Hi, the next product for the web shop is a remote-control toy that flies as a quadcopter and drives on the floor like a car, with a camera in the nose that streams to a phone. It's for kids from eight up, indoors and outside on calm, dry days. It's a cheap toy, so every piece has to earn its place. Plan on 100,000 a year. Our returns are mostly things that shook loose in the parcel, broken propellers and dead motors. A customer should be able to change a propeller with a small screwdriver, and our repair desk should be able to change a motor without soldering.

Flying weight should be 110 g, with 6 minutes of hovering per charge. It has to run on one 3.7 V lithium cell, because the charging lead exists already (lead and handset are separate jobs). It ships with the propellers on, in a tray space of 270 x 270 mm and 70 mm high. On the floor I want at least 1.5 m/s, 8 mm of clearance for carpet edges, and a U-turn in a 1.2 m hallway. Left, straight and right are enough for steering. It must survive a hand pressing on the roof with 30 N, a hard landing that puts 30 N on any one wheel, and a 10 N sideways knock on a propeller hub. The usual toy rules apply (EN 71, EN 62115): the battery comes out only with a tool, and whatever holds it in can't get lost.

The factory moulds small plastic toys and makes its own pins. It can't fill housings with walls under 0.9 mm. Assembly is by hand at benches, so no step may need setting by eye or gauge.

---

**What the brief comes down to**

1. My mass estimate, given in the check, is 126 g, not 110 g. I size the drives for 126 g, so each of four rotors lifts about 32 g in a hover. The load cases are 30 N on the roof, 30 N up at the middle of any tyre, and 10 N sideways at the top of a propeller hub.

**Corners that fly and roll**

2. Each arm carries a rotor with a wheel beside it. Wheels tucked under the body would need four more supports, and a tilted landing would hit a rotor pod first. The rotors stand 123 mm apart across and 125 mm along. Propellers of 116 mm clear each other by 7 mm and sweep 239 x 241 mm. Propellers of 130 mm with the same gaps would just fill the 270 mm space, but the tray needs the 14 mm a side to hold the toy clear of its blades.

3. The rotors are geared. A 7 x 20 mm coreless motor of 48,000 rpm at 3.7 V gives 3.7 / 5,027 = 0.74 mN m per ampere, or 0.9 mN m at an estimated hover current of 1.2 A. That is too little for this propeller directly. Propellers of half the diameter would suit the motor's speed without gears, but ideal hover power rises as one over diameter, so it would double and the 6 minutes would go. An 11-tooth pinion on a 48-tooth gear gives 4.36 to 1. At the rated 1.4 A the rotor gets 1.4 x 0.74 x 4.36 = 4.5 mN m before losses.

4. Motor, gear and shaft sit in a separate nylon carrier, the same at all four corners. Seats moulded into the body would save four pieces, but the repair desk would then handle loose gears and shafts, and ABS softens sooner beside a hot motor. The carrier stands on two pegs and the closed shells clamp it. Its post takes the steering pivot in front and the axle bearing's screw behind.

5. The rotor shaft is hardened 420 steel in two bronze bushes. A 10 N knock acts 17.8 mm above the root of its 1.3 mm end: 178 N mm / 0.216 mm³ = 825 MPa. Soft steel would bend.

**Moving on the floor**

6. One 6 x 15 mm motor drives a solid rear axle through three stages of 11 to 36 teeth, 35 to 1. The axle gets about 8 mN m, which is 0.4 N at the 20 mm tyre radius, a third of the weight. The alternative is fixed wheels with a motor for each side. Dragging the tyres round takes 1.24 N x 0.8 x 62.5 mm = 62 N mm, and two such drives give 2 x 0.4 x 88 = 70 N mm. That leaves almost nothing.

7. So the front wheels steer, 20° each way, joined by a tie rod. A servo with a position sensor would give proportional steering, which nobody asked for. A small motor pushes against moulded stops and a spring returns the rod. The motor has 33 ohm, so it can stand stalled at 3.7² / 33 = 0.4 W. It gives about 5.5 mN m at the pivots after losses, and the spring takes 2.5 of that at full lock (0.28 N x 8.9 mm).

8. The wheels are 40 mm across with foam tyres. The belly is 13 mm up, and the lowest points are the steering knuckles' feet at 9 mm. The rear axle passes under the rotor gears. The rotor motors' shafts end 0.6 mm above it.

**Body, cell and wiring**

9. Two ABS shells with 0.9 mm walls meet edge to edge. Eight screws from below close them, four of them at the pods. The other four stand in towers at nose and tail, which the upper shell's bosses enter with 0.15 mm of play each way, and these line up the shells. A lip in so thin a wall would be only about 0.4 mm thick, with about 0.5 mm of rim outside it, and the factory can fill neither. Snaps would be cheaper, but hooks in so thin a wall would not last through parcels and repairs.

10. The cell is a 550 mAh pouch, 25 x 42 x 7.5 mm, held by foam. Sealing it in would turn every worn cell into a return. Its hatch hooks in with two tongues and has one M2 screw with a neck, which stays in the hatch when undone.

11. Four blocked rotor motors could draw 22 A through a 9 A plug. The flight board therefore limits each to 2 A, 8.4 A in all with the electronics. The slide switch carries only the 0.35 A of electronics and lamps.

12. The rotor motors' leads run down inside the carriers and through the hollow arms, and forks hold them off the axle and tie rod. They end in keyed plugs on top of the board. Rotors, ground motors and video board have different plugs.

**How it is made**

- Shells, hatch, covers, lens bezel, wheels and rim rings: moulded ABS, with 1.5° draft on the shells' flanks. Notches in the seam lean 3°, so the mould halves shut there without slides.
- Carriers and pinions: moulded nylon, which bears press fits and motor heat.
- Larger gears, propeller adapters, knuckles, tie rod and rear bearings: moulded acetal, which runs dry. The axle gear is nylon, against an acetal pinion. The drive's middle mesh and the steering sector's run acetal on acetal, which wears faster, so their life has to be tested.
- Propellers: moulded polypropylene, which bends in a knock.
- Rear axle, kingpins, front wheel pins and rotor shafts: cold-formed from wire and knurled. Only the rotor shafts are hardened, then ground where they run in the bushes.
- Tyres: moulded foam. Pads: die-cut foam.
- Centring spring: coiled spring steel. Flight board: four-layer FR4.
- Bought: motors, bushes, dowels, cell, camera, video board, connectors, switch, lamps, insert and screws.

**Order of assembly and service**

1. Build four rotor units. Gears and adapters press home on the floors of their bores, which sets the end play without a gauge. A stop in the press tool sets the pinions.
2. Put the insert, switch and lamps into the lower shell. Lay the rear axle, two double gears and motor into open cradles; screw down the cover, which also holds the switch.
3. Lay in tie rod, spring and steering gears; screw down their cover.
4. Set in the front wheels with their knuckles, then the rotor units.
5. Fit board, video board, camera and plugs. Close the upper shell, then drive its eight screws and one in each rear post.
6. Press on the rear wheels, screw on the propellers, fit cell and hatch.

To change a motor, take off the propellers and the eight shell screws, lift the upper shell, pull one plug and swap the rotor unit. A rear unit has one more screw, in its post.

**Check against the brief**

None of the changes called for below is in the model that follows yet, and its release waits for all of them.

- 110 g: missed. The estimate is 126 g: body mouldings 47, rotor units 33, running gear 22, cell 14, electronics 10. The walls are already at the factory's limit. Will the buyer accept 126 g plus what the changes below add? On the estimated hover current, the rotors reach their rated 1.4 A at 126 x 1.4 / 1.2 = 147 g, so whether they can carry the added weight must be checked.
- 6 minutes: missed. 0.55 Ah / 5.15 A = 6.4 minutes, but that empties the cell; the usual 80% of its charge lasts 5.1 minutes. Cell and bay must grow; by how much depends on the guards' weight, and the hovering time is to be tested.
- One 3.7 V cell: met, but charging is missed. There is no charging port, so each charge means undoing the hatch's screw and unplugging the cell. That puts a bare lithium pouch in children's hands, so the body needs a charging socket for the existing lead. Its place, and contacts that a child can't short, have to be worked out.
- Tray space: met without guards, 239 x 241 x 59 mm. Whether guards and tray both fit into the last 14 mm a side must be checked.
- 1.5 m/s: to be tested. An estimated 1,000 rpm gives 2.1 m/s.
- U-turn in 1.2 m: to be tested. Geometry gives 0.96 m over the propellers and up to 2 x 14 mm more over their guards, but the solid axle pushes the toy wide.
- Left, straight and right: to be tested. Near the middle the spring returns the rod with only 6 mm x 0.03 N/mm = 0.18 N. If that can't turn the tyres and the steering gears back, the spring must be stiffer.
- 8 mm clearance: met, 9 mm.
- 30 N on the roof: to be tested.
- 30 N on a wheel: to be tested, and a weak point. With the axle shifted in its play, the rear tyre's middle is 7.9 mm outside its bearing: 237 N mm / 0.785 mm³ = 300 MPa. Annealed 304 yields near 205 MPa, so the axle relies on cold-worked wire, as do the front wheel pins at about 270 MPa. Their drawings must call for a yield strength above this, with a margin for the knurls' notches.
- 10 N on a hub: to be tested. The shaft's 825 MPa is below the roughly 1,300 MPa at which hardened 420 yields, but leaves out the knurl's notches, which must be worked out; the carrier is unproven.
- Propeller change: met, one screw. Either hand fits any corner, though, and a moulded dot is all that marks which is which. A wrong one tips the toy over at take-off, so the instructions show that blades with a dot underneath go on the pods with a dot underneath.
- Motor change without soldering: met, all six motors have plugs.
- Toy rules: missed. The hatch opens only with a tool, but then comes right off and can get lost, so it needs a tether. Its screw's 2 mm thread can't drop through the 1.7 mm hole, but whether it can be wound out is to be tested. The bare blade tips can cut a child, so the propellers need guards, which add weight and must share the 14 mm a side with the tray. Their form and their hold on the body have to be worked out. The rest of EN 71 and EN 62115 is to be tested.
- Parcel handling, propeller breakage, motor life and video link: to be tested.
- Factory limits: met in the housings' outer walls, which are 0.9 mm right up to the seam, except under two pods, where the sunk dots leave 0.9 - 0.25 = 0.65 mm. Missed there and inside the lower shell, where some walls are thinner at their tops: 0.74 mm round the carriers' pegs, 0.77 mm in the pod screws' tubes, 0.8 mm round the lamps, 0.86 mm round the steering pivot's pin, 0.83 mm behind the gear pins and 0.7 mm in the low rims on the front kingpin lugs. All of these must be brought up to 0.9 mm. That the screw towers alone line up the shells has to be tested: their play allows a step of 0.15 x 106 / 72 = 0.2 mm at the pods' corners. Gears, adapters and wheels press home on stops, but the pinions have none on their motor shafts, so a stop in the press tool sets them, 0.7 mm off the motor's face, or 1.5 mm on the drive motor. Nothing locates the end pad, foam tape or video board, or the motor pad across its motor, so these are set by eye: missed until ribs locate them.
- Cost: not costed. Tools, pieces and bench time must be priced for 100,000 a year.
- Protection of blocked motors: missed. The motors' current limits live in firmware, so a software fault removes that protection. The board needs a hardware cut-off for blocked rotor and drive motors, its trip point to be worked out.

design.py (build123d, millimetres) builds the pieces and their assembly, and ends with product, the parts list, where each made piece names the folder of its shop programs. Its other words: bodies: what moves as one, the first standing still; joins: how the copies of a body hold; joints: a tree, each at 0 in the pose drawn; stops: copies that meet at the end of a range; loops: pins that close a linkage; couples: gears, screws, belts and cables; rolls: how it runs on the floor; springs: their two ends; cables: drawn only; order: each copy with the way it comes from, and how far; show: about six seconds of the product at work; along: threaded on before the wire is fixed; window: a spring in windows of both bodies; yearly: how many are made in a year; spec: the ratings, loads, sizes and flows of such a product; turn: leaves its place by turning; drives: what moves each axis; balances: it walks, flies, swims or balances. Part 1 of 3:

FILE: design.py
"""Flying car: a geared quadcopter on four wheels, with a driven rear axle and steered front wheels."""

import math
from functools import cache

from build123d import *


# Axes. The nose points to -y and the left side is +x.
AXLE_Y, AXLE_Z = 62.5, 20  # the rotors stand over the axles
ROTOR_X = 61.5
KINGPIN_X = 76.5
FRONT_FACE, REAR_FACE = 90.5, 92  # outer faces of the wheels

# Shells
SEAM, BELLY, WALL = 22, 13, 0.9
FLOOR = BELLY + WALL
DRAFT, RIB_DRAFT = 1.5, 0.6
SHUT_OFF = 3  # the lean of a notch's edges, where cavity and core shut on each other
CORNER_R, COLLAR_R = WALL / 2, 0.6  # in inside corners; at the root of a collar
NOSE_Y = -84.5
FRONT_END, REAR_END = 71.5, 78.5  # ends of the pods
POD_X, REAR_POD_X = 45, 46.5  # the step where a pod begins
POD_INNER, POD_TIP_INNER, POD_OUTER, POD_TOP, POD_FULL = 47.4, 49.3, 71.5, 32.2, 3.6
POD_ROUND, POD_RIM = 2.2, 1.7  # the edge of a pod's end; the rim round the front pods' openings
SPINE_W, SPINE_RISE, SPINE_Y = 9, 0.5, -8
SPINE_HOLLOW = 86  # the length over which the wall follows it
VALLEY_L = 14  # valleys in the skin that are longer are rounded
BEAD_W, BEAD_SPAN, BEAD_RISE, BEADS = 0.8, 16, 0.3, (9, 29)  # panel lines that cross the roof beside the spine
SHIELD = [(0, -63), (2.7, -61), (2.7, -47), (-2.7, -47), (-2.7, -61)]  # the low, pointed plate ahead of the scoop

# Arched bodies: y, half width, top, fullness (2 is an ellipse)
CANOPY = [(-82, 2.5, 31.5, 2), (-78, 6, 36, 2), (-70, 10.5, 40.5, 2), (-50, 15.5, 46, 2), (-25, 18, 50.3, 2.1), (5, 18.5, 52.6, 2.2), (25, 18.8, 53.1, 2.2), (50, 18.5, 51.8, 2.3), (65, 17, 48.2, 2.35), (75, 14.5, 41.7, 2.3), (81, 11.5, 33, 2.2), (85.5, 8, 19.5, 2.2)]
COCKPIT = [(-72.5, 2.5, 38, 2.6), (-69.5, 4.3, 42.3, 2.6), (-62, 6.5, 45.4, 2.6), (-50, 8, 48.3, 2.6), (-35, 8.3, 51, 2.6), (-15, 7, 53.1, 2.6), (0, 4.6, 53.6, 2.6), (12, 2.5, 52.3, 2.6)]
SCOOP, SCOOP_LEAN = [(-53, 3.7, 51, 2.2), (-45, 3.7, 51.5, 2.2), (-36, 3.3, 51.7, 2.2), (-26, 2.6, 51, 2.2)], 10  # on the cockpit; its round face leans back
# Creased bodies: y, half width at the seam, then x and z of the crease, of the ridge and of the valley
WING = [(NOSE_Y, 9, 8.4, 29.3, 4, 31.2, 1, 31.3), (-81, 11.8, 10.9, 31.4, 6.3, 33.8, 1.5, 32.8), (-76, 15.6, 14.4, 34.2, 10.3, 37.4, 2.5, 34.7), (-68, 20.8, 19.2, 37.3, 15.3, 41, 4, 36.7), (-57, 24.5, 22.6, 38.8, 18.8, 42.8, 6, 37.7), (-42, 24, 22.4, 37.8, 19.3, 42.3, 8, 38), (-23, 21.5, 20.5, 36, 17.8, 39.7, 9, 38), (-3, 19.9, 19.1, 33, 15, 36.5, 9, 37), (12.5, 19.6, 19, 30.3, 14, 34, 9, 35)]
HAUNCH = [(13, 17, 15.5, 27, 11, 32, 7, 33), (18, 19.8, 18.7, 32, 13.5, 37, 8, 37), (24, 21.8, 20.6, 36, 16.3, 40.7, 8, 39.5), (32, 24.4, 23, 38.3, 18.5, 42.1, 9, 40), (42, 27, 25.4, 39.5, 20.5, 43, 9, 40), (54, 28.5, 26.8, 40, 22, 43.5, 9, 39.5), (64, 26.3, 25, 38.8, 21, 42.3, 9, 37.5), (72, 21.7, 20.6, 34.8, 17.3, 38, 8, 34.5), (77.5, 16, 15.2, 29.7, 12.3, 32, 6, 30), (82, 7, 6.6, 25, 4.5, 26.3, 2, 26)]
# Cheeks beside nose, flank and tail: z, then four corners in plan (x, distance from the middle)
NOSE_CHEEK = [(19, 11, 74.9, 19.6, 78.7, 24.7, 73.8, 29, 67), (28, 11, 74.6, 19.2, 78.2, 24, 73.3, 28, 67), (33, 11, 73.7, 17.7, 76.7, 21.3, 72, 24, 66.5), (36.5, 10, 71, 13.5, 72.5, 15.8, 69.5, 17.5, 66)]
FLANK_CHEEK = [(18.5, 19, 28.2, 25.6, 28.5, 27.9, 35, 29, 45), (29, 19, 28.8, 25.2, 29.2, 27.4, 35.3, 28.4, 45), (35, 19, 31, 24.7, 31.3, 26.3, 36.3, 27.2, 45), (38.5, 18, 35, 22.5, 35.3, 23.6, 39, 24.5, 45)]
TAIL_CHEEK = [(18, 12, 75.3, 19.7, 79.3, 24.8, 75, 31.3, 66.5), (27, 12, 75, 19.5, 78.8, 24.3, 74.5, 30.2, 66.7), (32.5, 12, 74, 19.3, 77.2, 23.6, 73.2, 27.4, 66.9), (36.7, 12, 70.6, 18.2, 72.4, 21, 70, 22.8, 67)]
# Roots of the arms: x, inner and outer face as distances from the middle, top, fullness
FRONT_ROOT = [(17, 33, 69, 38.5, 3.2), (23.5, 41, 71.2, 37.7, 3.2), (29, 45.5, 71.1, 35, 3.4), (37, 47, 71.1, 32.6, 3.6), (47, 47.9, 71.1, 31.6, 3.6)]
REAR_ROOT = [(21, 37, 68, 39, 3.2), (27.5, 42, 71.1, 38, 3.2), (33, 45.2, 71.1, 35.3, 3.4), (40, 46.9, 71.1, 32.8, 3.6), (48.5, 48.1, 71.1, 31.5, 3.6)]
# The pointed tongue that runs from each pod up its root: the same words
FRONT_TONGUE = [(21, 55.8, 57, 39.3, 6), (29, 54.7, 59.3, 35.7, 6), (37, 53.7, 62, 33.3, 6), (46, 53, 65, 31.9, 6)]
REAR_TONGUE = [(25, 53.4, 54.6, 39.6, 6), (33, 53.2, 58.5, 36, 6), (40, 53, 62, 33.5, 6), (47.5, 53, 65.3, 31.8, 6)]
# The seam in plan, from nose to tail: runs of points between its corners
SEAM_RUNS = [
    [(9, NOSE_Y), (12.1, -80.6), (15.1, -76.7)],
    [(15.1, -76.7), (19.5, -78.6)],
    [(19.5, -78.6), (23.3, -75.2), (26.5, -71.1)],
    [(26.5, -71.1), (POD_X, -71.1)],
    [(POD_X, -71.1), (POD_X, -POD_OUTER)],
    [(POD_X, -POD_OUTER), (FRONT_END, -POD_OUTER)],
    [(FRONT_END, -POD_OUTER), (FRONT_END, -POD_TIP_INNER)],
    [(FRONT_END, -POD_TIP_INNER), (POD_X, -POD_INNER)],
    [(POD_X, -POD_INNER), (POD_X, -47.7)],
    [(POD_X, -47.7), (42.2, -47.5), (39.4, -47.3), (36.5, -47), (33.7, -46.6), (31, -46), (28.3, -45.2), (26, -43.5), (24, -41.5)],
    [(24, -41.5), (22.2, -28.1), (20.7, -14.6), (19.8, -1.1), (19.6, 12.5)],
    [(19.6, 12.5), (18.4, 12.5)],
    [(18.4, 12.5), (18.4, 15.4)],
    [(18.4, 15.4), (19.8, 17.9), (20.7, 20.6), (21.6, 23.3), (22.4, 25.9), (23.3, 28.6)],
    [(23.3, 28.6), (25.5, 28.7)],
    [(25.5, 28.7), (27.2, 33.3), (28.2, 38), (28.7, 42.8)],
    [(28.7, 42.8), (32.8, 45.1), (37.3, 46.4), (41.9, 47.2), (REAR_POD_X, 47.85)],
    [(REAR_POD_X, 47.85), (REAR_POD_X, 47.5)],
    [(REAR_POD_X, 47.5), (REAR_END, 49.8)],
    [(REAR_END, 49.8), (REAR_END, POD_OUTER)],
    [(REAR_END, POD_OUTER), (REAR_POD_X, POD_OUTER)],
    [(REAR_POD_X, POD_OUTER), (REAR_POD_X, 71.1)],
    [(REAR_POD_X, 71.1), (27.8, 71.1)],
    [(27.8, 71.1), (24, 75.5), (19.6, 79.2)],
    [(19.6, 79.2), (16.2, 77.4)],
    [(16.2, 77.4), (11.5, 79.9)],
    [(11.5, 79.9), (9.8, 82), (7.6, 83.5), (5, 84.3)],
    [(5, 84.3), (5, 84.8)],
    [(5, 84.8), (0, 85.2), (-5, 84.8)],
]
BELLY_R = 1.8
RIM_SWELL = 0.13  # the lower wall thickens toward the seam, for an upper rim that stands a little inward
GATE_X, GATE_Y, GATE_W = 19.7, 4, 5  # the upper shell is gated under its rim, on each side of the waist
GATE_RELIEF = 0.6  # through the lower shell's rim, for that gate's vestige

# Thread-forming screws and their bosses
SCREW_D, SCREW_L, POST_SCREW_L = 1.7, 5, 12
PROP_SCREW_D = 1.4
PILOT_D, PILOT_DEPTH, CLEAR_D, WELL_D, BOSS_D = 1.35, 4.7, 1.9, 3.5, 3.2
SHELL_SCREWS = [(side * x, y) for x, y in ((14, -70), (14, 71)) for side in (1, -1)]
TOWER_SEAT, SPIGOT = 24, 0.6  # where the screw's head bears; how far the upper boss enters its tower
POD_SCREWS = [(side * x, y) for x, y in ((68.4, -55.85), (72.5, 55.7)) for side in (1, -1)]  # long ones, which shut each pod beside its wheel
POD_SEAT, POD_JOINT, TUBE_D = 14.45, SEAM + 0.2, 3.6  # where the head bears; where the lower shell's tube meets the upper boss

# Gears: module 0.3, 20 degrees, pinions shifted out and wheels in
MODULE, SHIFT, BACKLASH, FACE = 0.3, 0.35, 0.06, 2
LONG_TIP = 0.1  # modules more on the wheels' teeth, for centres that stray
PINION_TEETH, ROTOR_TEETH, GROUND_TEETH, SECTOR_TEETH = 11, 48, 36, 60
PINION_L = 3.4
GRIP, PINION_GRIP, LIGHT_GRIP, MOTOR_GRIP = 0.06, 0.05, 0.03, 0.09
# Play: steel in a moulded bore, the same under a gear, moulded on moulded, and in a seat that only locates
RUNNING, GEAR_PLAY, SLIDING, LOCATING = 0.15, 0.1, 0.3, 0.06

# Coreless motors: can diameter, can length, shaft diameter, shaft length, nose diameter
ROTOR_MOTOR, DRIVE_MOTOR, STEERING_MOTOR = (7, 20, 1, 5, 2.5), (6, 15, 0.8, 4, 2.2), (6, 12, 0.8, 4, 2.2)

# Rotor carrier; x is measured outward from the rotor's shaft
MOTOR_OFFSET = MODULE * (PINION_TEETH + ROTOR_TEETH) / 2
DECK_Z, DECK_T = 26.4, 1.1
BASE_R, BASE_TOP = 4.2, 40
CAGE_X, CAGE_R, CAGE_OVAL, CAGE_TOP = -9.4, 5.15, 0.4, 47.6
CAGE_SLOT_W, CAGE_SLOT_H, CAGE_SLOTS = 1.5, 4.6, [(x, foot) for x in (-11, -6.9) for foot in (34.4, 40.6)]  # x and foot of each
MOTOR_Z = CAGE_TOP - 1 - ROTOR_MOTOR[1]
MOTOR_GRIP_L, CORE_D, CORE_PINS = 3, 1.9, [(-3.6, way * 2.35) for way in (1, -1)]
FLUTE_D, FLUTE_ANGLES = (8.4, 7.6), (38, 98)  # air ways beside the can: across at foot and top, and from and to about its axis
DECK_LEDGE = 1  # under the upper shell's collar
DUCT_X, DUCT_W = -13.2, 1.8  # the leads run down inside the cage
POST_D, POST_TOP, ARM_W, ARM_TOP = 5.2, 34.4, 4, 30.7
ARM_CORE, ARM_ROOF = (3.4, 12, -0.7, 0.7), 1.4  # a slot under the arm, from and to along x and y
PEG_X, PEG_Y, PEG_D, PEG_L = -14.5, 4.4, 1.6, 2.6
PEG_SLOT = 0.5  # one socket of each pair is so much longer toward the other, and only keeps the carrier from turning
WINDOW_PLAY = 0.2
BUSH_D, BUSH_L = 4, 2
SHAFT_D, SHAFT_Z, SHAFT_L = 1.5, 23, 24
STUB_D, STUB_CONE = 1.3, 0.3  # the shaft's knurled ends are thinner than its journal, and pass the bushes
KEEPER_GAP = 0.2  # at the ribs behind the parts that are pressed in
GEAR_Z, GEAR_FLOOR, END_PLAY = 23, 0.8, 0.2  # the play on each side, with gear and adapter pressed home
ADAPTER_D, ADAPTER_TOP, FLAT_L, FLAT_AT = 3.6, 53.5, 4, 1.3
HUB_MOUTH = (4.7, 0.9)  # diameter and depth; it clears the vestige of the adapter's gate

# Propeller
PROP_R, HUB_D, HUB_Z, HUB_TOP, PROP_SEAT = 58, 5.8, 40.5, 58.2, 55
LEAD = 5.4  # the leading edge, ahead of the hub's middle
BLADE = [(0, 58, 0.05, 0.012, 2), (5, 57.7, 0.35, 0.02, 1.4), (18, 57.5, 0.35, 0.01, 0.8), (36, 57.4, 0.32, 0.011, 0.75), (60, 57.3, 0.28, 0.012, 0.75)]  # radius, height, slope, camber, thickness
BLADE_CORNER = (18.5, -14)  # of the trailing edge
PIP_D, PIP_H, PIP_R = 2, 0.25, 10  # a dot under each clockwise blade, and under the pods that take them
ROTORS = {"front left": (1, -1, -1, 60), "front right": (-1, -1, 1, 107), "rear right": (-1, 1, -1, 43), "rear left": (1, 1, 1, 137)}  # side, end, sense of turning, angle of the blades

# Wheel; z is measured outward from its outer face
TYRE_D, TYRE_W, TYRE_EDGE = 2 * AXLE_Z, 8, 1.1
TYRE_STRETCH = 1  # its bore is so much under the rim
RING_D, RING_BORE, RING_T, RING_SPIGOT, CEMENT = 33, 26.2, 2, 3.9, 0.05
RIM_D, RIM_T, RIM_W = 31.2, 1, 6.4
SPOKE_Z, SPOKE_T, SPOKE_GAP, SPOKE_PAIRS = -3.1, 1.3, 0.7, 5  # each spoke is two bars, one behind and beside the other
SPOKE = [(4.2, 1.3, 2.1), (8.5, 1.9, 2.1), (11.6, 3.2, 2.4), (14, 4.6, 2.4)]  # along the pair's axis, off it, width
GATE_FLAT = 0.6  # on the inner flange; it keeps the gate's vestige off the tyre
WHEEL_ANGLES = (34, 2, 8, 15)
NAVE_D, NAVE_BOSS_D, NAVE_L, NAVE_FLOOR = 9.6, 4.2, 10.7, -4.2
AXLE_D = 2
AXLE_PLAY = 0.6  # on each side, with both rear wheels pressed home; the nylon carriers take up some of it as they swell
AXLE_SEAT, AXLE_COLLAR = (2.3, 4), (3, 0.6)  # diameter and length; the gear slips over the wheel's knurl and stops on the collar

# Steering
STEER, STEER_ARM = 20, 9.5
KINGPIN_D, KINGPIN_L, KINGPIN_HEAD = 2, 12, (3.2, 0.8)
WHEEL_PIN_HEAD = (3.4, 0.7)
KNUCKLE_Z, KNUCKLE_W, KNUCKLE_D, KNUCKLE_PEG_D, KNUCKLE_FOOT = 16.6, 6.2, 3.9, 2.4, 9
KNUCKLE_JOURNAL_D = 3  # the peg is thicker inside its lug
LUG_W, LUG_T = 5.2, 3
ROD_Y = STEER_ARM - AXLE_Y
ROD_TRAVEL = STEER_ARM * math.sin(math.radians(STEER))
ROD_Z, ROD_H, ROD_T = 16.8, 3.2, 1.5
CRANK_D, STEER_PIN_D, STOP_L, ROD_GUIDES = 1.6, 2.2, 3, (34, 58)
PLATE_L, PLATE_T = 17, 1.4  # the rod's middle
SPRING_D, SPRING_WIRE, SPRING_L, SPRING_FREE, SPRING_COILS, SPRING_Y = 3.4, 0.2, 12, 18, 16, -57.2
CRANK_R, PIVOT_D, PIVOT_L, PIVOT_GRIP = 5, 1.5, 10, 0.02
PIVOT_Y = ROD_Y + CRANK_R
SECTOR_Z, SECTOR_SPAN = 18.6, 17  # its underside, and the teeth that it has
STAGE_Y = MODULE * (PINION_TEETH + GROUND_TEETH) / 2
STEERING_Y = PIVOT_Y + MODULE * (PINION_TEETH + SECTOR_TEETH) / 2  # a double gear stands behind the sector, and the motor beside it
STEERING_AT = (STAGE_Y, STEERING_Y)
COVER_Z, COVER_T, GEAR_FLOAT = 23.2, 1, 0.15
SECTOR_HUB = COVER_Z - GEAR_FLOAT - SECTOR_Z
COVER_SCREWS = [(side * 11.5, -47.5) for side in (1, -1)]

# Rear gearbox: each stage stands one step further back and to the left, so that each wheel runs beside its neighbours' cradles
STAGES = [(x, AXLE_Y - (2 - k) * STAGE_Y) for k, x in enumerate((0, 4.8, 8.8))]  # where each of the three wheels begins
DRIVE_X, DRIVE_Y = -2.3, AXLE_Y - 3 * STAGE_Y
DOUBLE_L, GEAR_PIN_D, GEAR_PIN_L, CRADLE_L = 7.4, 1, 10, 2.1
THRUST = (3.2, 0.3)  # diameter and height of the boss that keeps a wheel's teeth off its cradle
WEB_D, WEB_T = 8.2, 1  # the wheel is recessed round that boss, and the gate's vestige lies in the recess
STEERING_PIN_Z = COVER_Z - GEAR_FLOAT - (GEAR_PIN_L + DOUBLE_L) / 2
SADDLES = (DRIVE_X - 2.5, DRIVE_X - 12.5)
VENT, VENT_PITCH, VENTS = (1.3, 8), 2.8, 3  # in the belly, under the drive motor
AXLE_CRADLES = (-3, 15.5)
GEARBOX_TOP = 26
GEARBOX_SCREWS = [(-7.5, 56.5), (13, 47.5)]
MOTOR_PAD = (8, 5, 4)  # foam, squeezed by a quarter between cover and motor
BEARING_L, BEARING_W = 4, 5  # the block at each end of the axle

# Cell and its bay
CELL = (25, 42, 7.5)  # pouch 752540 with its protection board
CELL_ROOM = (26.2, 44.2)  # between the guides, and from the front wall to the stops: a pack of 25.5 x 43 x 8 goes in
BAY_W, BAY_L, BAY_TOP = 28.3, 54, 22.8
CELL_Y = CELL_ROOM[1] - (BAY_L + CELL[1]) / 2 - 0.1  # a pad on the front wall pushes it against the stops
ROOF_WINDOWS, ROOF_RIM = [(-25.5, -15.2), (-10.8, 10.8), (15.2, 26.3)], 1.2  # from and to along y; the cell lies against the straps between them
NOTCH_L = 20
HATCH_FRONT, HATCH_REAR, HATCH_PLAY, TAB_W = -29, 34, 0.15, 8
RAIL_H, RAIL_T = 4.5, 1  # along the hatch's sides and across its rear
HATCH_SCREW, HATCH_SEAT, HATCH_BOSS = (0, 30.4), 14.7, 15.7  # where the head bears, and where the hatch meets the insert
HATCH_SCREW_D, HATCH_SCREW_L, HATCH_NECK, HATCH_HOLE_D = 2, 5, (1.45, 1.8), 1.7  # the thread is run through the hole once, and the neck then keeps the screw in it
INSERT_D, INSERT_L = 3, 3
TONGUE_W, TONGUE_L, TONGUE_T = 5, 2.4, 1.2  # one in line with each rail
TONGUE_X = (BAY_W - TONGUE_W) / 2 - HATCH_PLAY
PAD, END_PAD, TAPE, FOAM_CORNER = (24, 12, 2), (10, 5, 3), (12, 16, 1), 2  # the pads are squeezed 30%
# The cell's plug and the socket on the board's pigtail lie across the bay's end, and lift out with the cell
SOCKET, SOCKET_PITCH, PLUG_L, SOCKET_Y = (4, 6, 7), 2, 6, 22.2

# Electrics
BOARD_W, BOARD_L, BOARD_T, BOARD_CORNER, BOARD_Z = 28, 50, 0.8, 1.5, 28.5
BOARD_SCREWS = [(side * 10.5, end * 13) for side in (1, -1) for end in (1, -1)]
# Upright sockets: pitch, width, height, the body's offset from its pins, height with the plug, amperes
SERIES = {"Molex PicoBlade": (1.25, 3.2, 4.2, 0.45, 5.7, 2.5), "JST ZH": (1.5, 3.5, 4.5, -0.45, 5.6, 1), "JST SH": (1, 2.9, 4.25, 0.45, 6.3, 1)}
HEADER_ENDS = 3  # a socket is so much longer than its row of pins
# Series and pins for each kind of lead, so that no plug fits a socket where it does harm
CONNECTORS = {"Lead": ("Molex PicoBlade", 2), "Ground": ("JST ZH", 2), "Signal": ("JST SH", 2), "Video": ("Molex PicoBlade", 3)}
# Middle of the row of pins, angle, kind; plus is the first pin, and the last for a lamp
HEADERS = {
    **{name: (side * 10.9, end * 22, 90 - 90 * end, "Lead") for name, (side, end, _, _) in ROTORS.items()},
    "drive": (-0.4, 22.4, 0, "Ground"), "steering": (3.9, -22.4, 180, "Ground"),
    "switch": (5.3, 22, 0, "Signal"), "front lamp": (-11, -6.5, 90, "Signal"), "rear lamp": (11, -6.5, 270, "Signal"), "video": (-3.3, -22, 180, "Video"),
}
PIGTAIL_HOLES, AERIAL_HOLE = [(-4.2, 23), (-6.8, 23)], (-12.4, 0)
LEAD_D, CELL_LEAD_D = 0.6, 1.3
FORK_AT, FORK_SLOT, FORK_SEAT = (22.65, 57), 2, 24.1  # holds a rotor's leads clear of axle and tie rod
SWITCH_Y = 70
SLIDE_SWITCH_L, SLIDE_SWITCH_W, SLIDE_SWITCH_H, SLIDE_SWITCH_TRAVEL = 8.5, 3.7, 3.5, 2
SLIDE_SWITCH_LEVER, SLIDE_SWITCH_LEVER_X, SLIDE_SWITCH_LEVER_Y = 2, 2, 1.5
SLIDE_SWITCH_PIN, SLIDE_SWITCH_PITCH = 0.6, 2.5
LAMPS, LAMP_D, LAMP_Z = [(0, -69), (0, 77.5)], 3, 17.2
WIFI, WIFI_Y = (16, 20, 0.8), -52

# Camera
LENS_Z, BEZEL_D, BEZEL_OUT, BEZEL_IN, BARREL_D = 23, 12.2, 2.5, 2.4, 5.6
LENS_SEAT, CAMERA = BEZEL_OUT - 1.2, (8, 8, 3.6)
EAR_SPAN, EAR_H = 15, 4  # the bezel's ears

LEAN = math.tan(math.radians(DRAFT))
ON_BASE = (Align.CENTER, Align.CENTER, Align.MIN)
UNDER_TOP = (Align.CENTER, Align.CENTER, Align.MAX)


def level(z):
    return Plane.XY.offset(z)


def evenly(rows, count):
    """Rows at even steps, on curves that pass through the given ones without overshoot."""
    steps = [math.hypot(b[0] - a[0], max(abs(v - u) for u, v in zip(a[1:], b[1:]))) for a, b in zip(rows, rows[1:])]
    rates = [[(v - u) / h for u, v in zip(a, b)] for a, b, h in zip(rows, rows[1:], steps)]
    slopes = [rates[0], *([2 * p * q / (p + q) if p * q > 0 else 0 for p, q in zip(a, b)] for a, b in zip(rates, rates[1:])), rates[-1]]
    out = []
    for i in range(count):
        s, k = i * sum(steps) / (count - 1), 0
        while k < len(steps) - 1 and s > steps[k]:
            s, k = s - steps[k], k + 1
        t, h = s / steps[k], steps[k]
        out.append([(1 + 2 * t) * (1 - t) ** 2 * a + t * (1 - t) ** 2 * h * p + t * t * (3 - 2 * t) * b + t * t * (t - 1) * h * q for a, b, p, q in zip(rows[k], rows[k + 1], slopes[k], slopes[k + 1])])
    return out


def curve(points):
    """A line through two points, a spline through more."""
    if len(points) == 2:
        return Edge.make_line(*points)
    return Edge.make_spline(points, parameters=list(range(len(points))))


def inset(sections, axis, wall):
    """The same sections one wall further in. Each is a chain of strips of points across the axis."""
    rim = [point for strip in sections[0] for point in strip]
    turn = math.copysign(1, sum(a.cross(b).dot(axis) for a, b in zip(rim, rim[1:] + rim[:1])))

    def inward(k, i, j):
        strip = sections[k][i]
        across = strip[min(j + 1, len(strip) - 1)] - strip[max(j - 1, 0)]
        along = sections[min(k + 1, len(sections) - 1)][i][j] - sections[max(k - 1, 0)][i][j]
        way = axis.cross(across).normalized() * turn
        return way, 1 / max(abs(way.dot(along.cross(across).normalized())), 0.2)

    def moved(k, i, j):
        sides = [inward(k, i, j)]
        if j == 0 and i > 0:
            sides.append(inward(k, i - 1, len(sections[k][i - 1]) - 1))
        if j == len(sections[k][i]) - 1 and i < len(sections[k]) - 1:
            sides.append(inward(k, i + 1, 0))
        mean = (sides[0][0] + sides[-1][0]).normalized()
        return sections[k][i][j] + mean * wall * max(depth / mean.dot(way) for way, depth in sides)

    return [[[moved(k, i, j) for j in range(len(strip))] for i, strip in enumerate(chain)] for k, chain in enumerate(sections)]


def body(rows, count, section, axis, wall=0, shorter=(0, 0), leans=(0, 0)):
    """A smooth solid along the axis; with a wall, the room inside it. Its ends are made shorter and lean in above the seam."""
    start, end = rows[0][0] + shorter[0], rows[-1][0] - shorter[1]
    fine = [row for row in evenly(rows, 2000) if start <= row[0] <= end]
    rows = [fine[k * (len(fine) - 1) // (count - 1)] for k in range(count)]
    rows[0][0], rows[-1][0] = start, end
    sections = [[[Vector(point) for point in strip] for strip in section(*row)] for row in rows]
    wires = []
    for k, chain in enumerate(inset(sections, axis, wall) if wall else sections):
        lean = math.tan(math.radians(leans[0] - (leans[0] + leans[1]) * k / (count - 1)))
        chain = [[point + axis * lean * (point.Z - SEAM) for point in strip] for strip in chain]
        wires.append(Wire([*map(curve, chain), Edge.make_line(chain[-1][-1], chain[0][0])]))
    return Solid.make_loft(wires)


def arch(a, b, top, full, foot):
    """Points (across, z) of a rounded arch from a to b, with draft on both flanks."""
    points = []
    for k in range(17):
        c, s = math.cos(k * math.pi / 16), math.sin(k * math.pi / 16)
        r = (abs(c) ** full + abs(s) ** full) ** (-1 / full)
        z = foot + (top - foot) * r * s
        points.append(((a + b) / 2 - r * c * ((b - a) / 2 - LEAN * (z - max(foot, SEAM))), z))
    return points


def arched(rows, count, foot, wall, shorter=(0, 0), leans=(0, 0)):
    def section(y, half, top, full):
        return [[(x, y, z) for x, z in arch(-half, half, top, full, foot)]]

    return body(rows, count, section, Vector(0, 1, 0), wall, shorter, leans)


def creased(rows, count, foot, wall, leans):
    def bowed(a, b, bow):
        return [a, ((a[0] + b[0]) / 2 - bow * (b[1] - a[1]), (a[1] + b[1]) / 2 + bow * (b[0] - a[0])), b]

    def section(y, half, crease_x, crease_z, ridge_x, ridge_z, valley_x, valley_z):
        crease, ridge, valley = (-crease_x, crease_z), (-ridge_x, ridge_z), (-valley_x, valley_z)
        sole = (-half - (half - crease_x) * (SEAM - foot) / (crease_z - SEAM), foot)
        right = [[sole, crease], bowed(crease, ridge, 0.1), bowed(ridge, valley, 0.06)]
        left = [[(-x, z) for x, z in strip[::-1]] for strip in right[::-1]]
        return [[(x, y, z) for x, z in strip] for strip in (*right, [valley, left[0][0]], *left)]

    return body(rows, count, section, Vector(0, 1, 0), wall, (wall, wall), leans)


def arm(rows, way, count, foot, wall, end_lean=DRAFT, shorter=(0, 0)):
    """A body along +x, ahead of the middle (way -1) or behind it (way 1)."""

    def section(x, inner, outer, top, full):
        return [[(x, way * y, z) for y, z in arch(inner, outer, top, full, foot)]]

    return body(rows, count, section, Vector(1, 0, 0), wall, shorter, (DRAFT, end_lean))


def cheek(rows, way, wall):
    def section(z, *plan):
        a, b, c, d = [(x, way * y, z) for x, y in zip(plan[::2], plan[1::2])]
        return [[a, b], [b, c, d], [d, (a[0], d[1], z)]]

    return body(rows, 10, section, Vector(0, 0, 1), wall, (0, wall))


def pod_inner(x):
    return POD_INNER + (POD_TIP_INNER - POD_INNER) * (x - POD_X) / (FRONT_END - POD_X)


def pod(way, wall, ends=None, end_lean=DRAFT):
    """A pod with its rounded end; with ends, a plain length of its section."""
    start, end = (POD_X, FRONT_END) if way < 0 else (REAR_POD_X, REAR_END)
    plain = arm([(x, pod_inner(x), POD_OUTER, POD_TOP, POD_FULL) for x in ends or (start + wall, end - wall)], way, 2, SEAM - 1.8, wall, end_lean)
    return plain if ends else plain.fillet(POD_ROUND - wall, [plain.faces().sort_by(Axis.X)[-1].edges().sort_by(Axis.Z)[-1]])


def both_sides(bodies):
    return [*bodies, *(one.mirror(Plane.YZ) for one in bodies)]


def upper_bodies(wall):
    """Canopy; wings and haunches; the arms' roots; the cheeks at nose and tail; then cockpit, scoop, the flanks' cheeks and pods. Each but the cockpit and scoop reaches a little below the seam."""
    return (
        arched(CANOPY, 30, SEAM - 8, wall, (4 * wall, wall)),
        [creased(WING, 22, SEAM - 2.2, wall, (DRAFT, 12)), creased(HAUNCH, 18, SEAM - 2.6, wall, (DRAFT, DRAFT))],
        both_sides([arm(FRONT_ROOT, -1, 12, SEAM - 1.5, wall), arm(REAR_ROOT, 1, 12, SEAM - 1.5, wall)]),
        both_sides([cheek(NOSE_CHEEK, -1, wall), cheek(TAIL_CHEEK, 1, wall)]),
        [arched(COCKPIT, 16, SEAM + 11, wall, (4 * wall, 8 * wall)), arched(SCOOP, 10, SEAM + 23, wall, (wall, wall), (SCOOP_LEAN, 0)), *both_sides([cheek(FLANK_CHEEK, 1, wall), pod(-1, wall), pod(1, wall)])],
    )


def blended(whole, pieces, radius, above, longer=0):
    """The whole that was made of these pieces, with its new edges rounded where they are so high and so long."""
    return whole.fillet(radius, [edge for edge in new_edges(*pieces, combined=whole) if edge.center().Z > above and edge.length > longer])


def spine(wall):
    """The low band along the roof; with a wall, the room under it."""
    with BuildPart() as band:
        with BuildSketch(level(SEAM - 1)):
            with Locations((0, SPINE_Y + wall)):
                Rectangle(SPINE_W + 1 - 2 * wall, SPINE_HOLLOW if wall else 2 * AXLE_Y, align=(Align.CENTER, Align.MIN))
        extrude(amount=40, taper=1)
        add(arched(CANOPY, 30, SEAM - 8, wall - SPINE_RISE), mode=Mode.INTERSECT)
    return band.part


@cache
def upper_skin():
    with BuildPart() as shield:
        with BuildSketch(level(SEAM + 20)):
            Polygon(*SHIELD, align=None)
        extrude(amount=10, taper=1)
        add(arched(COCKPIT, 16, SEAM + 11, -BEAD_RISE), mode=Mode.INTERSECT)
    over_roof = arched(CANOPY, 30, SEAM - 8, -BEAD_RISE)
    beads = [drafted(-BEAD_SPAN / 2, BEAD_SPAN / 2, y - BEAD_W / 2, y + BEAD_W / 2, SEAM + 25, SEAM + 33) & over_roof for y in BEADS]
    tongues = both_sides([arm(FRONT_TONGUE, -1, 10, SEAM + 6, 0), arm(REAR_TONGUE, 1, 10, SEAM + 6, 0)])
    canopy, shoulders, arms, cheeks, others = upper_bodies(0)
    # The valleys beside the canopy and round the arms' roots and the cheeks are rounded
    hull = blended(canopy.fuse(*shoulders), [canopy, *shoulders], CORNER_R, SEAM + 5, 30)
    hull = blended(hull.fuse(*arms, *cheeks), [hull, *arms, *cheeks], CORNER_R, SEAM + 5, VALLEY_L)
    return hull.fuse(*others, spine(0), shield.part, *beads, *tongues).split(level(SEAM))


@cache
def upper_room():
    canopy, *groups = upper_bodies(WALL)
    tongues = both_sides([arm(rows, way, 10, SEAM + 6, WALL, shorter=(7, 4)) for rows, way in ((FRONT_TONGUE, -1), (REAR_TONGUE, 1))])
    mouths = both_sides([pod(-1, POD_RIM, (FRONT_END - 3, FRONT_END + 0.6), SHUT_OFF)])  # it runs out through the front pods' ends
    return canopy.fuse(*(one for group in groups for one in group), spine(WALL), *tongues, *mouths)


def seam_runs():
    """The seam's runs on the left side, with the corners at the pods' ends rounded."""
    first, *others = [[Vector(point) for point in run] for run in SEAM_RUNS]
    runs = [first]
    for run in others:
        before, corner = runs[-1], run[0]
        if corner.X >= FRONT_END:
            a, b = (before[0] - corner).normalized(), (run[-1] - corner).normalized()
            half = math.radians(a.get_angle(b)) / 2
            before[-1], run[0] = (corner + way * POD_ROUND / math.tan(half) for way in (a, b))
            runs.append([before[-1], corner + (a + b).normalized() * POD_ROUND * (1 / math.sin(half) - 1), run[0]])
        runs.append(run)
    return [[(point.X, point.Y) for point in run] for run in runs]


def seam_wire(z, inside):
    """The seam's outline at a height, drawn in by so much."""
    left = seam_runs()
    runs = [[(-9, NOSE_Y), (9, NOSE_Y)], *left, *([(-x, y) for x, y in run[::-1]] for run in left[-2::-1])]
    edges = [curve([Vector(x, y, z) for x, y in run]) for run in runs]

    def normal(k, t):
        return Vector(0, 0, 1).cross(edges[k % len(edges)] % t)

    def corner(k):
        a, b = normal(k - 1, 1), normal(k, 0)
        return edges[k % len(edges)] @ 0 + (a + b) * inside / (1 + a.dot(b))

    drawn = []
    for k, run in enumerate(runs):
        a, b = corner(k), corner(k + 1)
        slip = [p - (edges[k] @ t + normal(k, t) * inside) for p, t in ((a, 0), (b, 1))]
        spots = [i / (len(run) - 1) for i in range(1, len(run) - 1)]
        drawn.append(curve([a, *(edges[k] @ t + normal(k, t) * inside + slip[0] * (1 - t) + slip[1] * t for t in spots), b]))
    return Wire(drawn)


def tray(wall, top, swell=0):
    """The seam's outline carried down to the belly with draft and a round edge; with a wall, the room inside."""
    bend, r = BELLY + BELLY_R, BELLY_R - wall
    inside = wall + LEAN * (SEAM - bend)
    flanks = Solid.make_loft([seam_wire(bend, inside), seam_wire(top, wall + swell + LEAN * (SEAM - top))], ruled=True)
    edge = Solid.make_loft([seam_wire(bend - r * math.sin(a), inside + r * (1 - math.cos(a))) for a in map(math.radians, (0, 30, 60, 90))])
    return flanks.fuse(edge)


def carrier_place(side, end):
    return Location((side * ROTOR_X, end * AXLE_Y, 0), (0, 0, 90 - 90 * side))


CARRIERS = [carrier_place(side, end) for side, end, _, _ in ROTORS.values()]


def carrier_plan(more=0):
    """The foot of the carrier's base and cage."""
    with BuildSketch() as plan:
        s = (CAGE_R - BASE_R) / -CAGE_X
        c = math.sqrt(1 - s * s)
        a, b = BASE_R + more, CAGE_R + more
        with BuildLine():
            nose = ThreePointArc((a * s, -a * c), (a, 0), (a * s, a * c))
            back = ThreePointArc((CAGE_X + b * s, b * c), (CAGE_X - b, 0), (CAGE_X + b * s, -b * c))
            Line(nose @ 1, back @ 0)
            Line(back @ 1, nose @ 0)
        make_face()
    return plan.sketch


def drafted(x0, x1, y0, y1, z0, z1, taper=RIB_DRAFT):
    """A rib or pocket that has these sizes at z0 and narrows toward z1."""
    with BuildPart() as block:
        with BuildSketch(level(z0)):
            with Locations(((x0 + x1) / 2, (y0 + y1) / 2)):
                Rectangle(abs(x1 - x0), abs(y1 - y0))
        extrude(amount=z1 - z0, taper=taper)
    return block.part


def pillar(at, d, z0, z1):
    """A boss or cored hole that has this diameter at z1 and widens toward z0."""
    wider = abs(z1 - z0) * math.tan(math.radians(RIB_DRAFT))
    return Solid.make_cone(d / 2 + wider, d / 2, abs(z1 - z0), Plane((*at, z0), z_dir=(0, 0, z1 - z0)))


def hole(at, d, z0, z1):
    return Solid.make_cylinder(d / 2, abs(z1 - z0), Plane((*at, z0), z_dir=(0, 0, z1 - z0)))


def lens_opening(way):
    """The notch for the bezel in the upper (way 1) or lower (way -1) shell."""
    r = BEZEL_D / 2 + (0.2 if way > 0 else 0.1)
    with BuildPart() as opening:
        with BuildSketch(Plane.XZ.offset(-NOSE_Y + 1)):
            with Locations((0, LENS_Z)):
                Circle(r)
            with Locations((0, LENS_Z - way * 4)):
                Rectangle(2 * r, 8)
        extrude(amount=-1 - BEZEL_IN)
        split(bisect_by=Plane((0, NOSE_Y - 0.8, SEAM), z_dir=(0, 1, -way * math.tan(math.radians(SHUT_OFF)))))
    return opening.part


def collar(end):
    """The rim under a left pod's window, with its rounded root, holds the carrier down by its deck. It reaches past the skin."""
    rim, round_it = (carrier_place(1, end) * extrude(level(DECK_Z + DECK_T) * carrier_plan(WINDOW_PLAY + more), POD_TOP - DECK_Z, dir=(0, 0, 1)) for more in (WALL, 2 * WALL))
    room = pod(end, WALL - 0.03, (POD_X - 3, FRONT_END))
    return round_it - blended(room - rim, [room, rim], COLLAR_R, DECK_Z + DECK_T + 1)


def upper_boss(at, foot):
    """It reaches past the skin."""
    return pillar(at, BOSS_D, foot + 21, foot)


@cache
def upper_openings():
    with BuildPart() as window:
        with BuildSketch(level(DECK_Z)):
            add(carrier_plan(WINDOW_PLAY + 0.02))
        extrude(amount=POD_TOP + 1 - DECK_Z, taper=1)
        add(drafted(0, FRONT_END - ROTOR_X + 1, -ARM_W / 2 - SLIDING, ARM_W / 2 + SLIDING, DECK_Z + 0.5, ARM_TOP))
    with BuildPart() as notch:  # for the rear posts
        with BuildSketch(level(SEAM - 0.5)):
            with Locations((KINGPIN_X + 3, AXLE_Y)):
                SlotCenterToCenter(6, POST_D + 1.3)
        extrude(amount=POD_TOP + 1 - SEAM, taper=SHUT_OFF)
    return [*(place * window.part for place in CARRIERS), *both_sides([notch.part]), lens_opening(1)]


@cache
def upper_hollow():
    """The room under the upper shell, less its collars, its screw bosses, and the ribs on which the rear carriers' arms bear."""
    feet = [*((at, TOWER_SEAT + 1) for at in SHELL_SCREWS), *((at, POD_JOINT) for at in POD_SCREWS)]
    room = upper_room().cut(*both_sides([collar(1), collar(-1)]))
    pilots = [pillar(at, PILOT_D - 0.4, foot, foot + 21) & room for at, foot in feet]
    for boss in (upper_boss(at, foot) for at, foot in feet):
        room = blended(room - boss, [room, boss], CORNER_R / 2, DECK_Z + DECK_T + 1)
    return room.fuse(*pilots).cut(*both_sides([drafted(FRONT_END - WALL, FRONT_END, AXLE_Y - ARM_W / 2, AXLE_Y + ARM_W / 2, POD_TOP, ARM_TOP)]))


def make_upper_shell():
    with BuildPart() as shell:
        add(upper_skin())
        add(upper_hollow(), mode=Mode.SUBTRACT)
        add(upper_openings(), mode=Mode.SUBTRACT)
    return shell.part


def lower_pockets():
    """All that is open to the belly: the screw wells, the bay, the hatch's rebate and the insert's hole."""
    side, guide, stop, over_rails = BAY_W / 2, CELL_ROOM[0] / 2, CELL_ROOM[1] - BAY_L / 2, FLOOR + RAIL_H + SLIDING
    cell_stops = both_sides([drafted(guide - 3, side + 1, stop, stop + 1.1, BAY_TOP + 1, over_rails)])
    cell_guides = both_sides([drafted(guide, side + 1, y - 0.55, y + 0.55, BAY_TOP + 1, over_rails) for y in (CELL_Y - 15, CELL_Y + 15)])
    bay = drafted(-side - 0.1, side + 0.1, -BAY_L / 2 - 0.1, BAY_L / 2 + 0.1, BELLY - 1, BAY_TOP)
    return [
        *(pillar(at, WELL_D, BELLY - 1, TOWER_SEAT) for at in SHELL_SCREWS),
        *(pillar(at, WELL_D, BELLY - 1, POD_SEAT) for at in POD_SCREWS),
        bay.fillet(CORNER_R, bay.edges().group_by(Axis.Z)[-1]).cut(*cell_stops, *cell_guides),
        drafted(-side, side, HATCH_FRONT, 0, BELLY - 1, FLOOR, 0),
        *both_sides([drafted(TONGUE_X - TONGUE_W / 2 - SLIDING, side, HATCH_FRONT, -BAY_L / 2 + 1, BELLY - 1, FLOOR + TONGUE_T + 1, 0)]),
        drafted(-TAB_W / 2, TAB_W / 2, 0, HATCH_REAR, BELLY - 1, HATCH_BOSS, 0),
        hole(HATCH_SCREW, INSERT_D - 0.1, BELLY, HATCH_BOSS + INSERT_L + 0.5),
    ]


def bay_notch():
    """Beside the middle window, the bay's walls are no higher than the hatch's rails."""
    return drafted(-BAY_W / 2 - WALL - 0.7, BAY_W / 2 + WALL + 0.7, -NOTCH_L / 2, NOTCH_L / 2, BAY_TOP + WALL + 1, FLOOR + RAIL_H, SHUT_OFF)


def lower_notches():
    """All that is open to the seam: the front pods' ends, the rear bearings' seats and the nose."""
    rim, seat = POD_RIM - 0.1, BEARING_W / 2 + 0.45  # at their top
    front = drafted(FRONT_END - 2.6, KINGPIN_X + 5, rim - POD_OUTER, -rim - POD_TIP_INNER, SEAM + 2, FLOOR + 0.3, SHUT_OFF)
    rear = drafted(REAR_END - 2.3, REAR_END + 1, AXLE_Y - seat, AXLE_Y + seat, SEAM + 2, KNUCKLE_Z, SHUT_OFF)
    return [*both_sides([front, rear]), lens_opening(-1)]


def gate_reliefs():
    return both_sides([drafted(GATE_X - 1.5, GATE_X + 1, GATE_Y - GATE_W / 2 - 0.6, GATE_Y + GATE_W / 2 + 0.6, SEAM + 0.5, SEAM - GATE_RELIEF, 5)])


def cradle(x, y, length, width, top, seat_d, seat_from, seat_to, play=LOCATING):
    """A block on the floor with a U-shaped seat along x, at the axle's height; its mouth is chamfered."""
    r, lead_in = (seat_d + play) / 2, 0.3
    with BuildPart() as block:
        add(drafted(x - length / 2, x + length / 2, y - width / 2, y + width / 2, FLOOR, top))
        with BuildSketch(Plane.YZ.offset(seat_from)):
            with Locations((y, AXLE_Z + play / 2 + 4)):
                SlotCenterToCenter(8, 2 * r, rotation=90)
            with Locations((y, top)):
                Polygon((r - lead_in, -2 * lead_in), (r + lead_in, 0), (-r - lead_in, 0), (lead_in - r, -2 * lead_in), align=None)
        extrude(amount=seat_to - seat_from, mode=Mode.SUBTRACT)
    return block.part


def pin_seats():
    """Middle of each gear pin's two cradles, and which way its seat is open."""
    return [(x + DOUBLE_L / 2 + way * (DOUBLE_L / 2 + GEAR_FLOAT + CRADLE_L / 2), y, -way) for x, y in STAGES[:2] for way in (-1, 1)]


def oval_pillar(d, longer, z0, z1):
    """A boss or cored hole that has this width at z0, is so much longer along x, and narrows toward z1."""
    with BuildPart() as oval:
        with BuildSketch(level(z0)):
            SlotCenterToCenter(longer, d) if longer else Circle(d / 2)
        extrude(amount=z1 - z0, taper=RIB_DRAFT)
    return oval.part


def peg_socket(longer):
    """It tapers to the floor, and is slit toward +x, so that a blade steadies its core pin."""
    return oval_pillar(PEG_D + 0.1, longer, DECK_Z, FLOOR + 0.1) + drafted(0, BOSS_D, -0.55, 0.55, DECK_Z, FLOOR + 0.1)


def roots(part, z):
    """The edges along which walls, ribs and bosses stand on the largest face at this height."""
    floor = part.faces().filter_by(Plane.XY).filter_by_position(Axis.Z, z - 0.05, z + 0.05).sort_by(SortBy.AREA)[-1]
    return [edge for wire in floor.inner_wires() for edge in wire.edges()]

def make_lower_shell():
    side, tower_top = BAY_W / 2, TOWER_SEAT + 1
    ledge, under_gear = TONGUE_X - TONGUE_W / 2 - SLIDING, COVER_Z - DOUBLE_L - 2 * GEAR_FLOAT
    stop_x = PLATE_L / 2 + ROD_TRAVEL - 0.03  # at its foot
    camera_back, camera_foot = NOSE_Y + BEZEL_IN + CAMERA[2] + 0.05, LENS_Z - CAMERA[1] / 2
    pegs = [place * Location((PEG_X, way * PEG_Y), (0, 0, 90 * way)) for place in CARRIERS for way in (1, -1)]
    pegs = [(place, PEG_SLOT * (abs(place.position.Y) < AXLE_Y)) for place in pegs]
    with BuildPart() as shell:
        add(tray(0, SEAM))
        add(gate_reliefs(), mode=Mode.SUBTRACT)
        add(tray(WALL + 0.01, SEAM + 1.5, RIM_SWELL), mode=Mode.SUBTRACT)
        add(lower_notches(), mode=Mode.SUBTRACT)
        # lower kingpin lugs, each with a rib on which the carrier's deck lies
        with BuildSketch(level(BELLY)):
            with Locations(*((way * (KINGPIN_X - 3), -AXLE_Y) for way in (1, -1))):
                SlotCenterToCenter(6, LUG_W)
        extrude(amount=LUG_T)
        with Locations(*((way * KINGPIN_X, -AXLE_Y, BELLY + LUG_T) for way in (1, -1))):
            Cylinder(LUG_W / 2 - 0.3, KNUCKLE_Z - BELLY - LUG_T, align=ON_BASE)
        add(both_sides([drafted(FRONT_END - 2, FRONT_END - 0.8, -AXLE_Y - 1.4, -AXLE_Y + 1.4, BELLY + LUG_T, DECK_Z)]))
        # the bay, with the ledges for the hatch
        add([
            drafted(-side - WALL - 0.1, side + WALL + 0.1, -BAY_L / 2 - WALL - 0.1, BAY_L / 2 + WALL + 0.1, FLOOR - 0.3, BAY_TOP + WALL),
            drafted(-ledge, ledge, HATCH_FRONT - WALL, 1 - BAY_L / 2, FLOOR - 0.3, FLOOR + WALL, 0),
            drafted(-TAB_W / 2 - WALL, TAB_W / 2 + WALL, BAY_L / 2, HATCH_REAR + WALL, FLOOR - 0.3, HATCH_BOSS + WALL, 0),
        ])
        add([drafted(ROOF_RIM - side, side - ROOF_RIM, a, b, BAY_TOP, BAY_TOP + WALL, 0) for a, b in ROOF_WINDOWS], mode=Mode.SUBTRACT)
        add(bay_notch(), mode=Mode.SUBTRACT)
        # towers and bosses
        add([
            *(pillar(at, WELL_D + 2 * WALL, FLOOR - 0.3, tower_top + SPIGOT) for at in SHELL_SCREWS),
            *(pillar(at, WELL_D + 2 * WALL - 0.1, FLOOR - 0.05, POD_SEAT + 1.1) for at in POD_SCREWS),
            *(pillar(at, TUBE_D, POD_SEAT, POD_JOINT) for at in POD_SCREWS),
            *(place * oval_pillar(BOSS_D + 0.25, longer, FLOOR - 0.3, DECK_Z) for place, longer in pegs),
            *(pillar(at, BOSS_D, BAY_TOP + 0.3, BOARD_Z) for at in BOARD_SCREWS),
            *(pillar(at, BOSS_D, FLOOR - 0.3, COVER_Z) for at in COVER_SCREWS),
            *(pillar(at, BOSS_D, FLOOR - 0.3, GEARBOX_TOP) for at in GEARBOX_SCREWS),
            *(pillar(at, LAMP_D + 2 * WALL, FLOOR - 0.3, LAMP_Z) for at in LAMPS),
            pillar(HATCH_SCREW, 2 * INSERT_D - 0.2, HATCH_BOSS, HATCH_BOSS + INSERT_L + 0.5),
            pillar((0, PIVOT_Y), BOSS_D, FLOOR - 0.3, SECTOR_Z),
            pillar((0, STEERING_Y), BOSS_D, FLOOR - 0.3, under_gear),
        ])
        add([
            Pos(0, PIVOT_Y) * bore(PIVOT_D - PIVOT_GRIP, SECTOR_Z, COVER_Z + COVER_T - PIVOT_L),
            Pos(0, STEERING_Y) * bore(GEAR_PIN_D + LOCATING, under_gear, STEERING_PIN_Z),
        ], mode=Mode.SUBTRACT)
        # the tie rod's stops and guides, and the spring's trough
        add([
            *both_sides([drafted(x, x + length, ROD_Y - ROD_T / 2 - 1.3, ROD_Y + ROD_T / 2 + 1.3, FLOOR - 0.3, ROD_Z + ROD_H / 2) for x, length in zip((stop_x, *ROD_GUIDES), (STOP_L, 1.2, 1.2))]),
            drafted(-SPRING_L / 2 - 1.2, SPRING_L / 2 + 1.2, SPRING_Y - SPRING_D / 2 - 1.1, SPRING_Y + SPRING_D / 2 + 1.1, FLOOR - 0.3, ROD_Z - (PLATE_T + SLIDING) / 2, 0),
        ])
        slot = (ROD_T + SLIDING) / 2 + 0.04
        add(drafted(-FRONT_END, FRONT_END, ROD_Y - slot, ROD_Y + slot, ROD_Z + ROD_H / 2 + 0.5, ROD_Z - (ROD_H + SLIDING) / 2), mode=Mode.SUBTRACT)
        with Locations((0, SPRING_Y, ROD_Z)):
            Cylinder(SPRING_D / 2 + 0.15, SPRING_L, rotation=(0, 90, 0), mode=Mode.SUBTRACT)
        # cradles of the rear drive
        add([
            *(cradle(x, y, CRADLE_L, 3.2, AXLE_Z + GEAR_PIN_D / 2, GEAR_PIN_D, x + way * (WALL - CRADLE_L / 2), x + way * CRADLE_L) for x, y, way in pin_seats()),
            *(cradle(x, AXLE_Y, 1.6, 4.4, AXLE_Z + AXLE_D / 2 + GEAR_PLAY, AXLE_D + 2 * GEAR_PLAY, x - 1, x + 1, 0) for x in AXLE_CRADLES),
            *(cradle(x, DRIVE_Y, 1.2, DRIVE_MOTOR[0] + 2.4, AXLE_Z - 0.2, DRIVE_MOTOR[0], x - 1, x + 1) for x in SADDLES),
            *(drafted(x, x + 1.1, DRIVE_Y - 1.2, DRIVE_Y + 1.2, FLOOR - 0.3, AXLE_Z - 1.4) for x in (DRIVE_X - DRIVE_MOTOR[1] - 1.2, DRIVE_X)),
            *both_sides([drafted(REAR_END - BEARING_L, REAR_END - 0.6, AXLE_Y + way * 1.9 - 0.5, AXLE_Y + way * 1.9 + 0.5, FLOOR - 0.1, KNUCKLE_Z, 0) for way in (1, -1)]),
        ])
        # a keeper under each rotor motor, and two behind and under the camera
        x = ROTOR_X - MOTOR_OFFSET
        add(both_sides([
            *(drafted(x - 0.65, x + 0.65, end * (AXLE_Y + 2.3), end * (AXLE_Y + 5.4), FLOOR - 0.3, MOTOR_Z - KEEPER_GAP) for end in (1, -1)),
            drafted(2, 3.2, camera_back, camera_back + 3, FLOOR - 0.3, LENS_Z - 0.5),
            drafted(2.05, 3.15, camera_back - 2.4, camera_back + 0.5, FLOOR - 0.3, camera_foot - KEEPER_GAP),
        ]))
        # forks for the rotors' leads
        x, y = FORK_AT
        for end in (1, -1):
            fork = drafted(x - FORK_SLOT / 2 - 1.3, x + FORK_SLOT / 2 + 1.3, end * (y - 0.7), end * (y + 0.7), FLOOR - 0.3, FORK_SEAT + 2.5)
            add(both_sides([fork - drafted(x - FORK_SLOT / 2, x + FORK_SLOT / 2, end * (y - 1), end * (y + 1), FORK_SEAT, FORK_SEAT + 3, 0)]))
        # the switch's pocket and the ribs behind and under the bezel's ears
        add([
            drafted(-SLIDE_SWITCH_L / 2 - WALL, SLIDE_SWITCH_L / 2 + WALL, SWITCH_Y - SLIDE_SWITCH_W / 2 - WALL, SWITCH_Y + SLIDE_SWITCH_W / 2 + WALL, FLOOR - 0.3, FLOOR + 2.6, 0),
            *both_sides([drafted(BEZEL_D / 2 - 0.9, BEZEL_D / 2 + 1.3, NOSE_Y + BEZEL_IN - 0.05, NOSE_Y + BEZEL_IN + 1.1, FLOOR - 0.3, LENS_Z + 1)]),
            *both_sides([drafted(BEZEL_D / 2 + 0.05, BEZEL_D / 2 + 1.6, NOSE_Y + 0.9, NOSE_Y + BEZEL_IN + 0.5, FLOOR - 0.1, LENS_Z - EAR_H / 2)]),
        ])
        fillet(roots(shell.part, FLOOR), CORNER_R)
        with Locations((0, SWITCH_Y, FLOOR)):
            Box(SLIDE_SWITCH_L - GRIP, SLIDE_SWITCH_W - GRIP, 3, align=ON_BASE, mode=Mode.SUBTRACT)
            Box(SLIDE_SWITCH_LEVER_X + SLIDE_SWITCH_TRAVEL + 1, SLIDE_SWITCH_LEVER_Y + 1, 4, mode=Mode.SUBTRACT)
        add(lower_pockets(), mode=Mode.SUBTRACT)
        with Locations(*((way * TONGUE_X, HATCH_FRONT, FLOOR) for way in (1, -1))):
            Box(TONGUE_W + 2 * HATCH_PLAY, 2 * TONGUE_L + 1, 1.5, align=ON_BASE, mode=Mode.SUBTRACT)
        add([
            *(hole(at, BOSS_D + SLIDING, tower_top + SPIGOT, tower_top) for at in SHELL_SCREWS),
            *(place * peg_socket(longer) for place, longer in pegs),
            *(hole(at, PILOT_D, top, top - PILOT_DEPTH) for spots, top in ((BOARD_SCREWS, BOARD_Z), (COVER_SCREWS, COVER_Z), (GEARBOX_SCREWS, GEARBOX_TOP)) for at in spots),
            *(hole(at, LAMP_D + 0.2, BELLY, LAMP_Z) for at in LAMPS),
            *(Pos(way * KINGPIN_X, -AXLE_Y) * bore(KNUCKLE_JOURNAL_D + RUNNING, KNUCKLE_Z, BELLY) for way in (1, -1)),
            *(hole((x * ROTOR_X, y * AXLE_Y), PIP_D, BELLY, BELLY + PIP_H) for x, y, sense, _ in ROTORS.values() if sense < 0),
        ], mode=Mode.SUBTRACT)
        with BuildSketch(level(BELLY)):
            with Locations((sum(SADDLES) / 2, DRIVE_Y)):
                with GridLocations(VENT_PITCH, 0, VENTS, 1):
                    SlotOverall(VENT[1], VENT[0], rotation=90)
        extrude(amount=WALL + 0.1, mode=Mode.SUBTRACT)
        add([*(hole(at, CLEAR_D, TOWER_SEAT, tower_top) for at in SHELL_SCREWS), *(pillar(at, CLEAR_D, POD_JOINT, POD_SEAT) for at in POD_SCREWS)], mode=Mode.SUBTRACT)
    return shell.part


def make_hatch():
    front, side, rear, well_d = HATCH_FRONT + HATCH_PLAY, BAY_W / 2 - HATCH_PLAY, BAY_L / 2 - 0.4, 2 * HATCH_SCREW_D + SLIDING
    root = HATCH_PLAY - BAY_L / 2
    with BuildPart() as hatch:
        with BuildSketch(level(BELLY)):
            with Locations((0, front)):
                Rectangle(2 * side, BAY_L / 2 - HATCH_PLAY - front, align=(Align.CENTER, Align.MIN))
            with Locations((0, HATCH_REAR - HATCH_PLAY)):
                Rectangle(TAB_W - 2 * HATCH_PLAY, 10, align=(Align.CENTER, Align.MAX))
        extrude(amount=WALL)
        # rails flank the cell; two low ribs flank its pad, and two tie the screw's boss to the rear rail
        with BuildSketch(level(FLOOR)):
            with Locations((0, root)):
                Rectangle(2 * side, rear - root, align=(Align.CENTER, Align.MIN))
        extrude(amount=RAIL_H, taper=RIB_DRAFT)
        between = drafted(RAIL_T - side, side - RAIL_T, root - 2, rear - RAIL_T, FLOOR, FLOOR + RAIL_H + 1, -RIB_DRAFT)
        add(between.fillet(CORNER_R, between.edges().sort_by(Axis.Z)[:8]), mode=Mode.SUBTRACT)
        add([
            *(drafted(0.4 - side, side - 0.4, y - RAIL_T / 2, y + RAIL_T / 2, FLOOR, FLOOR + 0.7, 0) for y in (CELL_Y + way * (PAD[1] / 2 + 1) for way in (1, -1))),
            *both_sides([drafted(well_d / 2 - 0.1, well_d / 2 + RAIL_T - 0.1, rear - 0.4, HATCH_SCREW[1], FLOOR, HATCH_BOSS, 0)]),
        ])
        # the tongues hook over the shell's floor
        with BuildSketch(*(Plane.YZ.offset(way * TONGUE_X) for way in (1, -1))):
            Polygon((front, FLOOR - 0.2), (root + 0.3, FLOOR - 0.2), (root + 0.3, FLOOR + TONGUE_T), (front - TONGUE_L, FLOOR + TONGUE_T), (front - TONGUE_L, FLOOR + 0.3), (front - TONGUE_L + 0.6, FLOOR + 0.1), (front, FLOOR + 0.1), align=None)
        extrude(amount=TONGUE_W / 2, both=True)
        with Locations((*HATCH_SCREW, BELLY)):
            Cylinder(well_d / 2 + RAIL_T, HATCH_BOSS - BELLY, align=ON_BASE)
            Cylinder(well_d / 2, HATCH_SEAT - BELLY, align=ON_BASE, mode=Mode.SUBTRACT)
            Hole(HATCH_HOLE_D / 2)
    return hatch.part


def make_bezel():
    """Along z, with the nose's face at z = 0."""
    r, bore = BEZEL_D / 2, (BARREL_D - GRIP) / 2
    with BuildPart() as bezel:
        with BuildSketch(Plane.XZ):
            with BuildLine():
                dome = ThreePointArc((r, 0), (r - 0.8, 1.5), (bore + 0.7, BEZEL_OUT))
                Polyline(dome @ 1, (bore, BEZEL_OUT - 0.5), (bore, 0.3 - BEZEL_IN + 0.1), (bore + 0.3, 0.1 - BEZEL_IN), (r - 2.3, 0.1 - BEZEL_IN), (r - 2.2, 0), (r - 1.1, 0), (r - 1, 0.1 - BEZEL_IN), (r, 0.1 - BEZEL_IN), dome @ 0)
            make_face()
        revolve()
        with BuildSketch(level(0.1 - BEZEL_IN)):
            Rectangle(EAR_SPAN, EAR_H)
            Circle(r - 0.5, mode=Mode.SUBTRACT)
        extrude(amount=BEZEL_IN - 0.1 - WALL - 0.2)
    return bezel.part
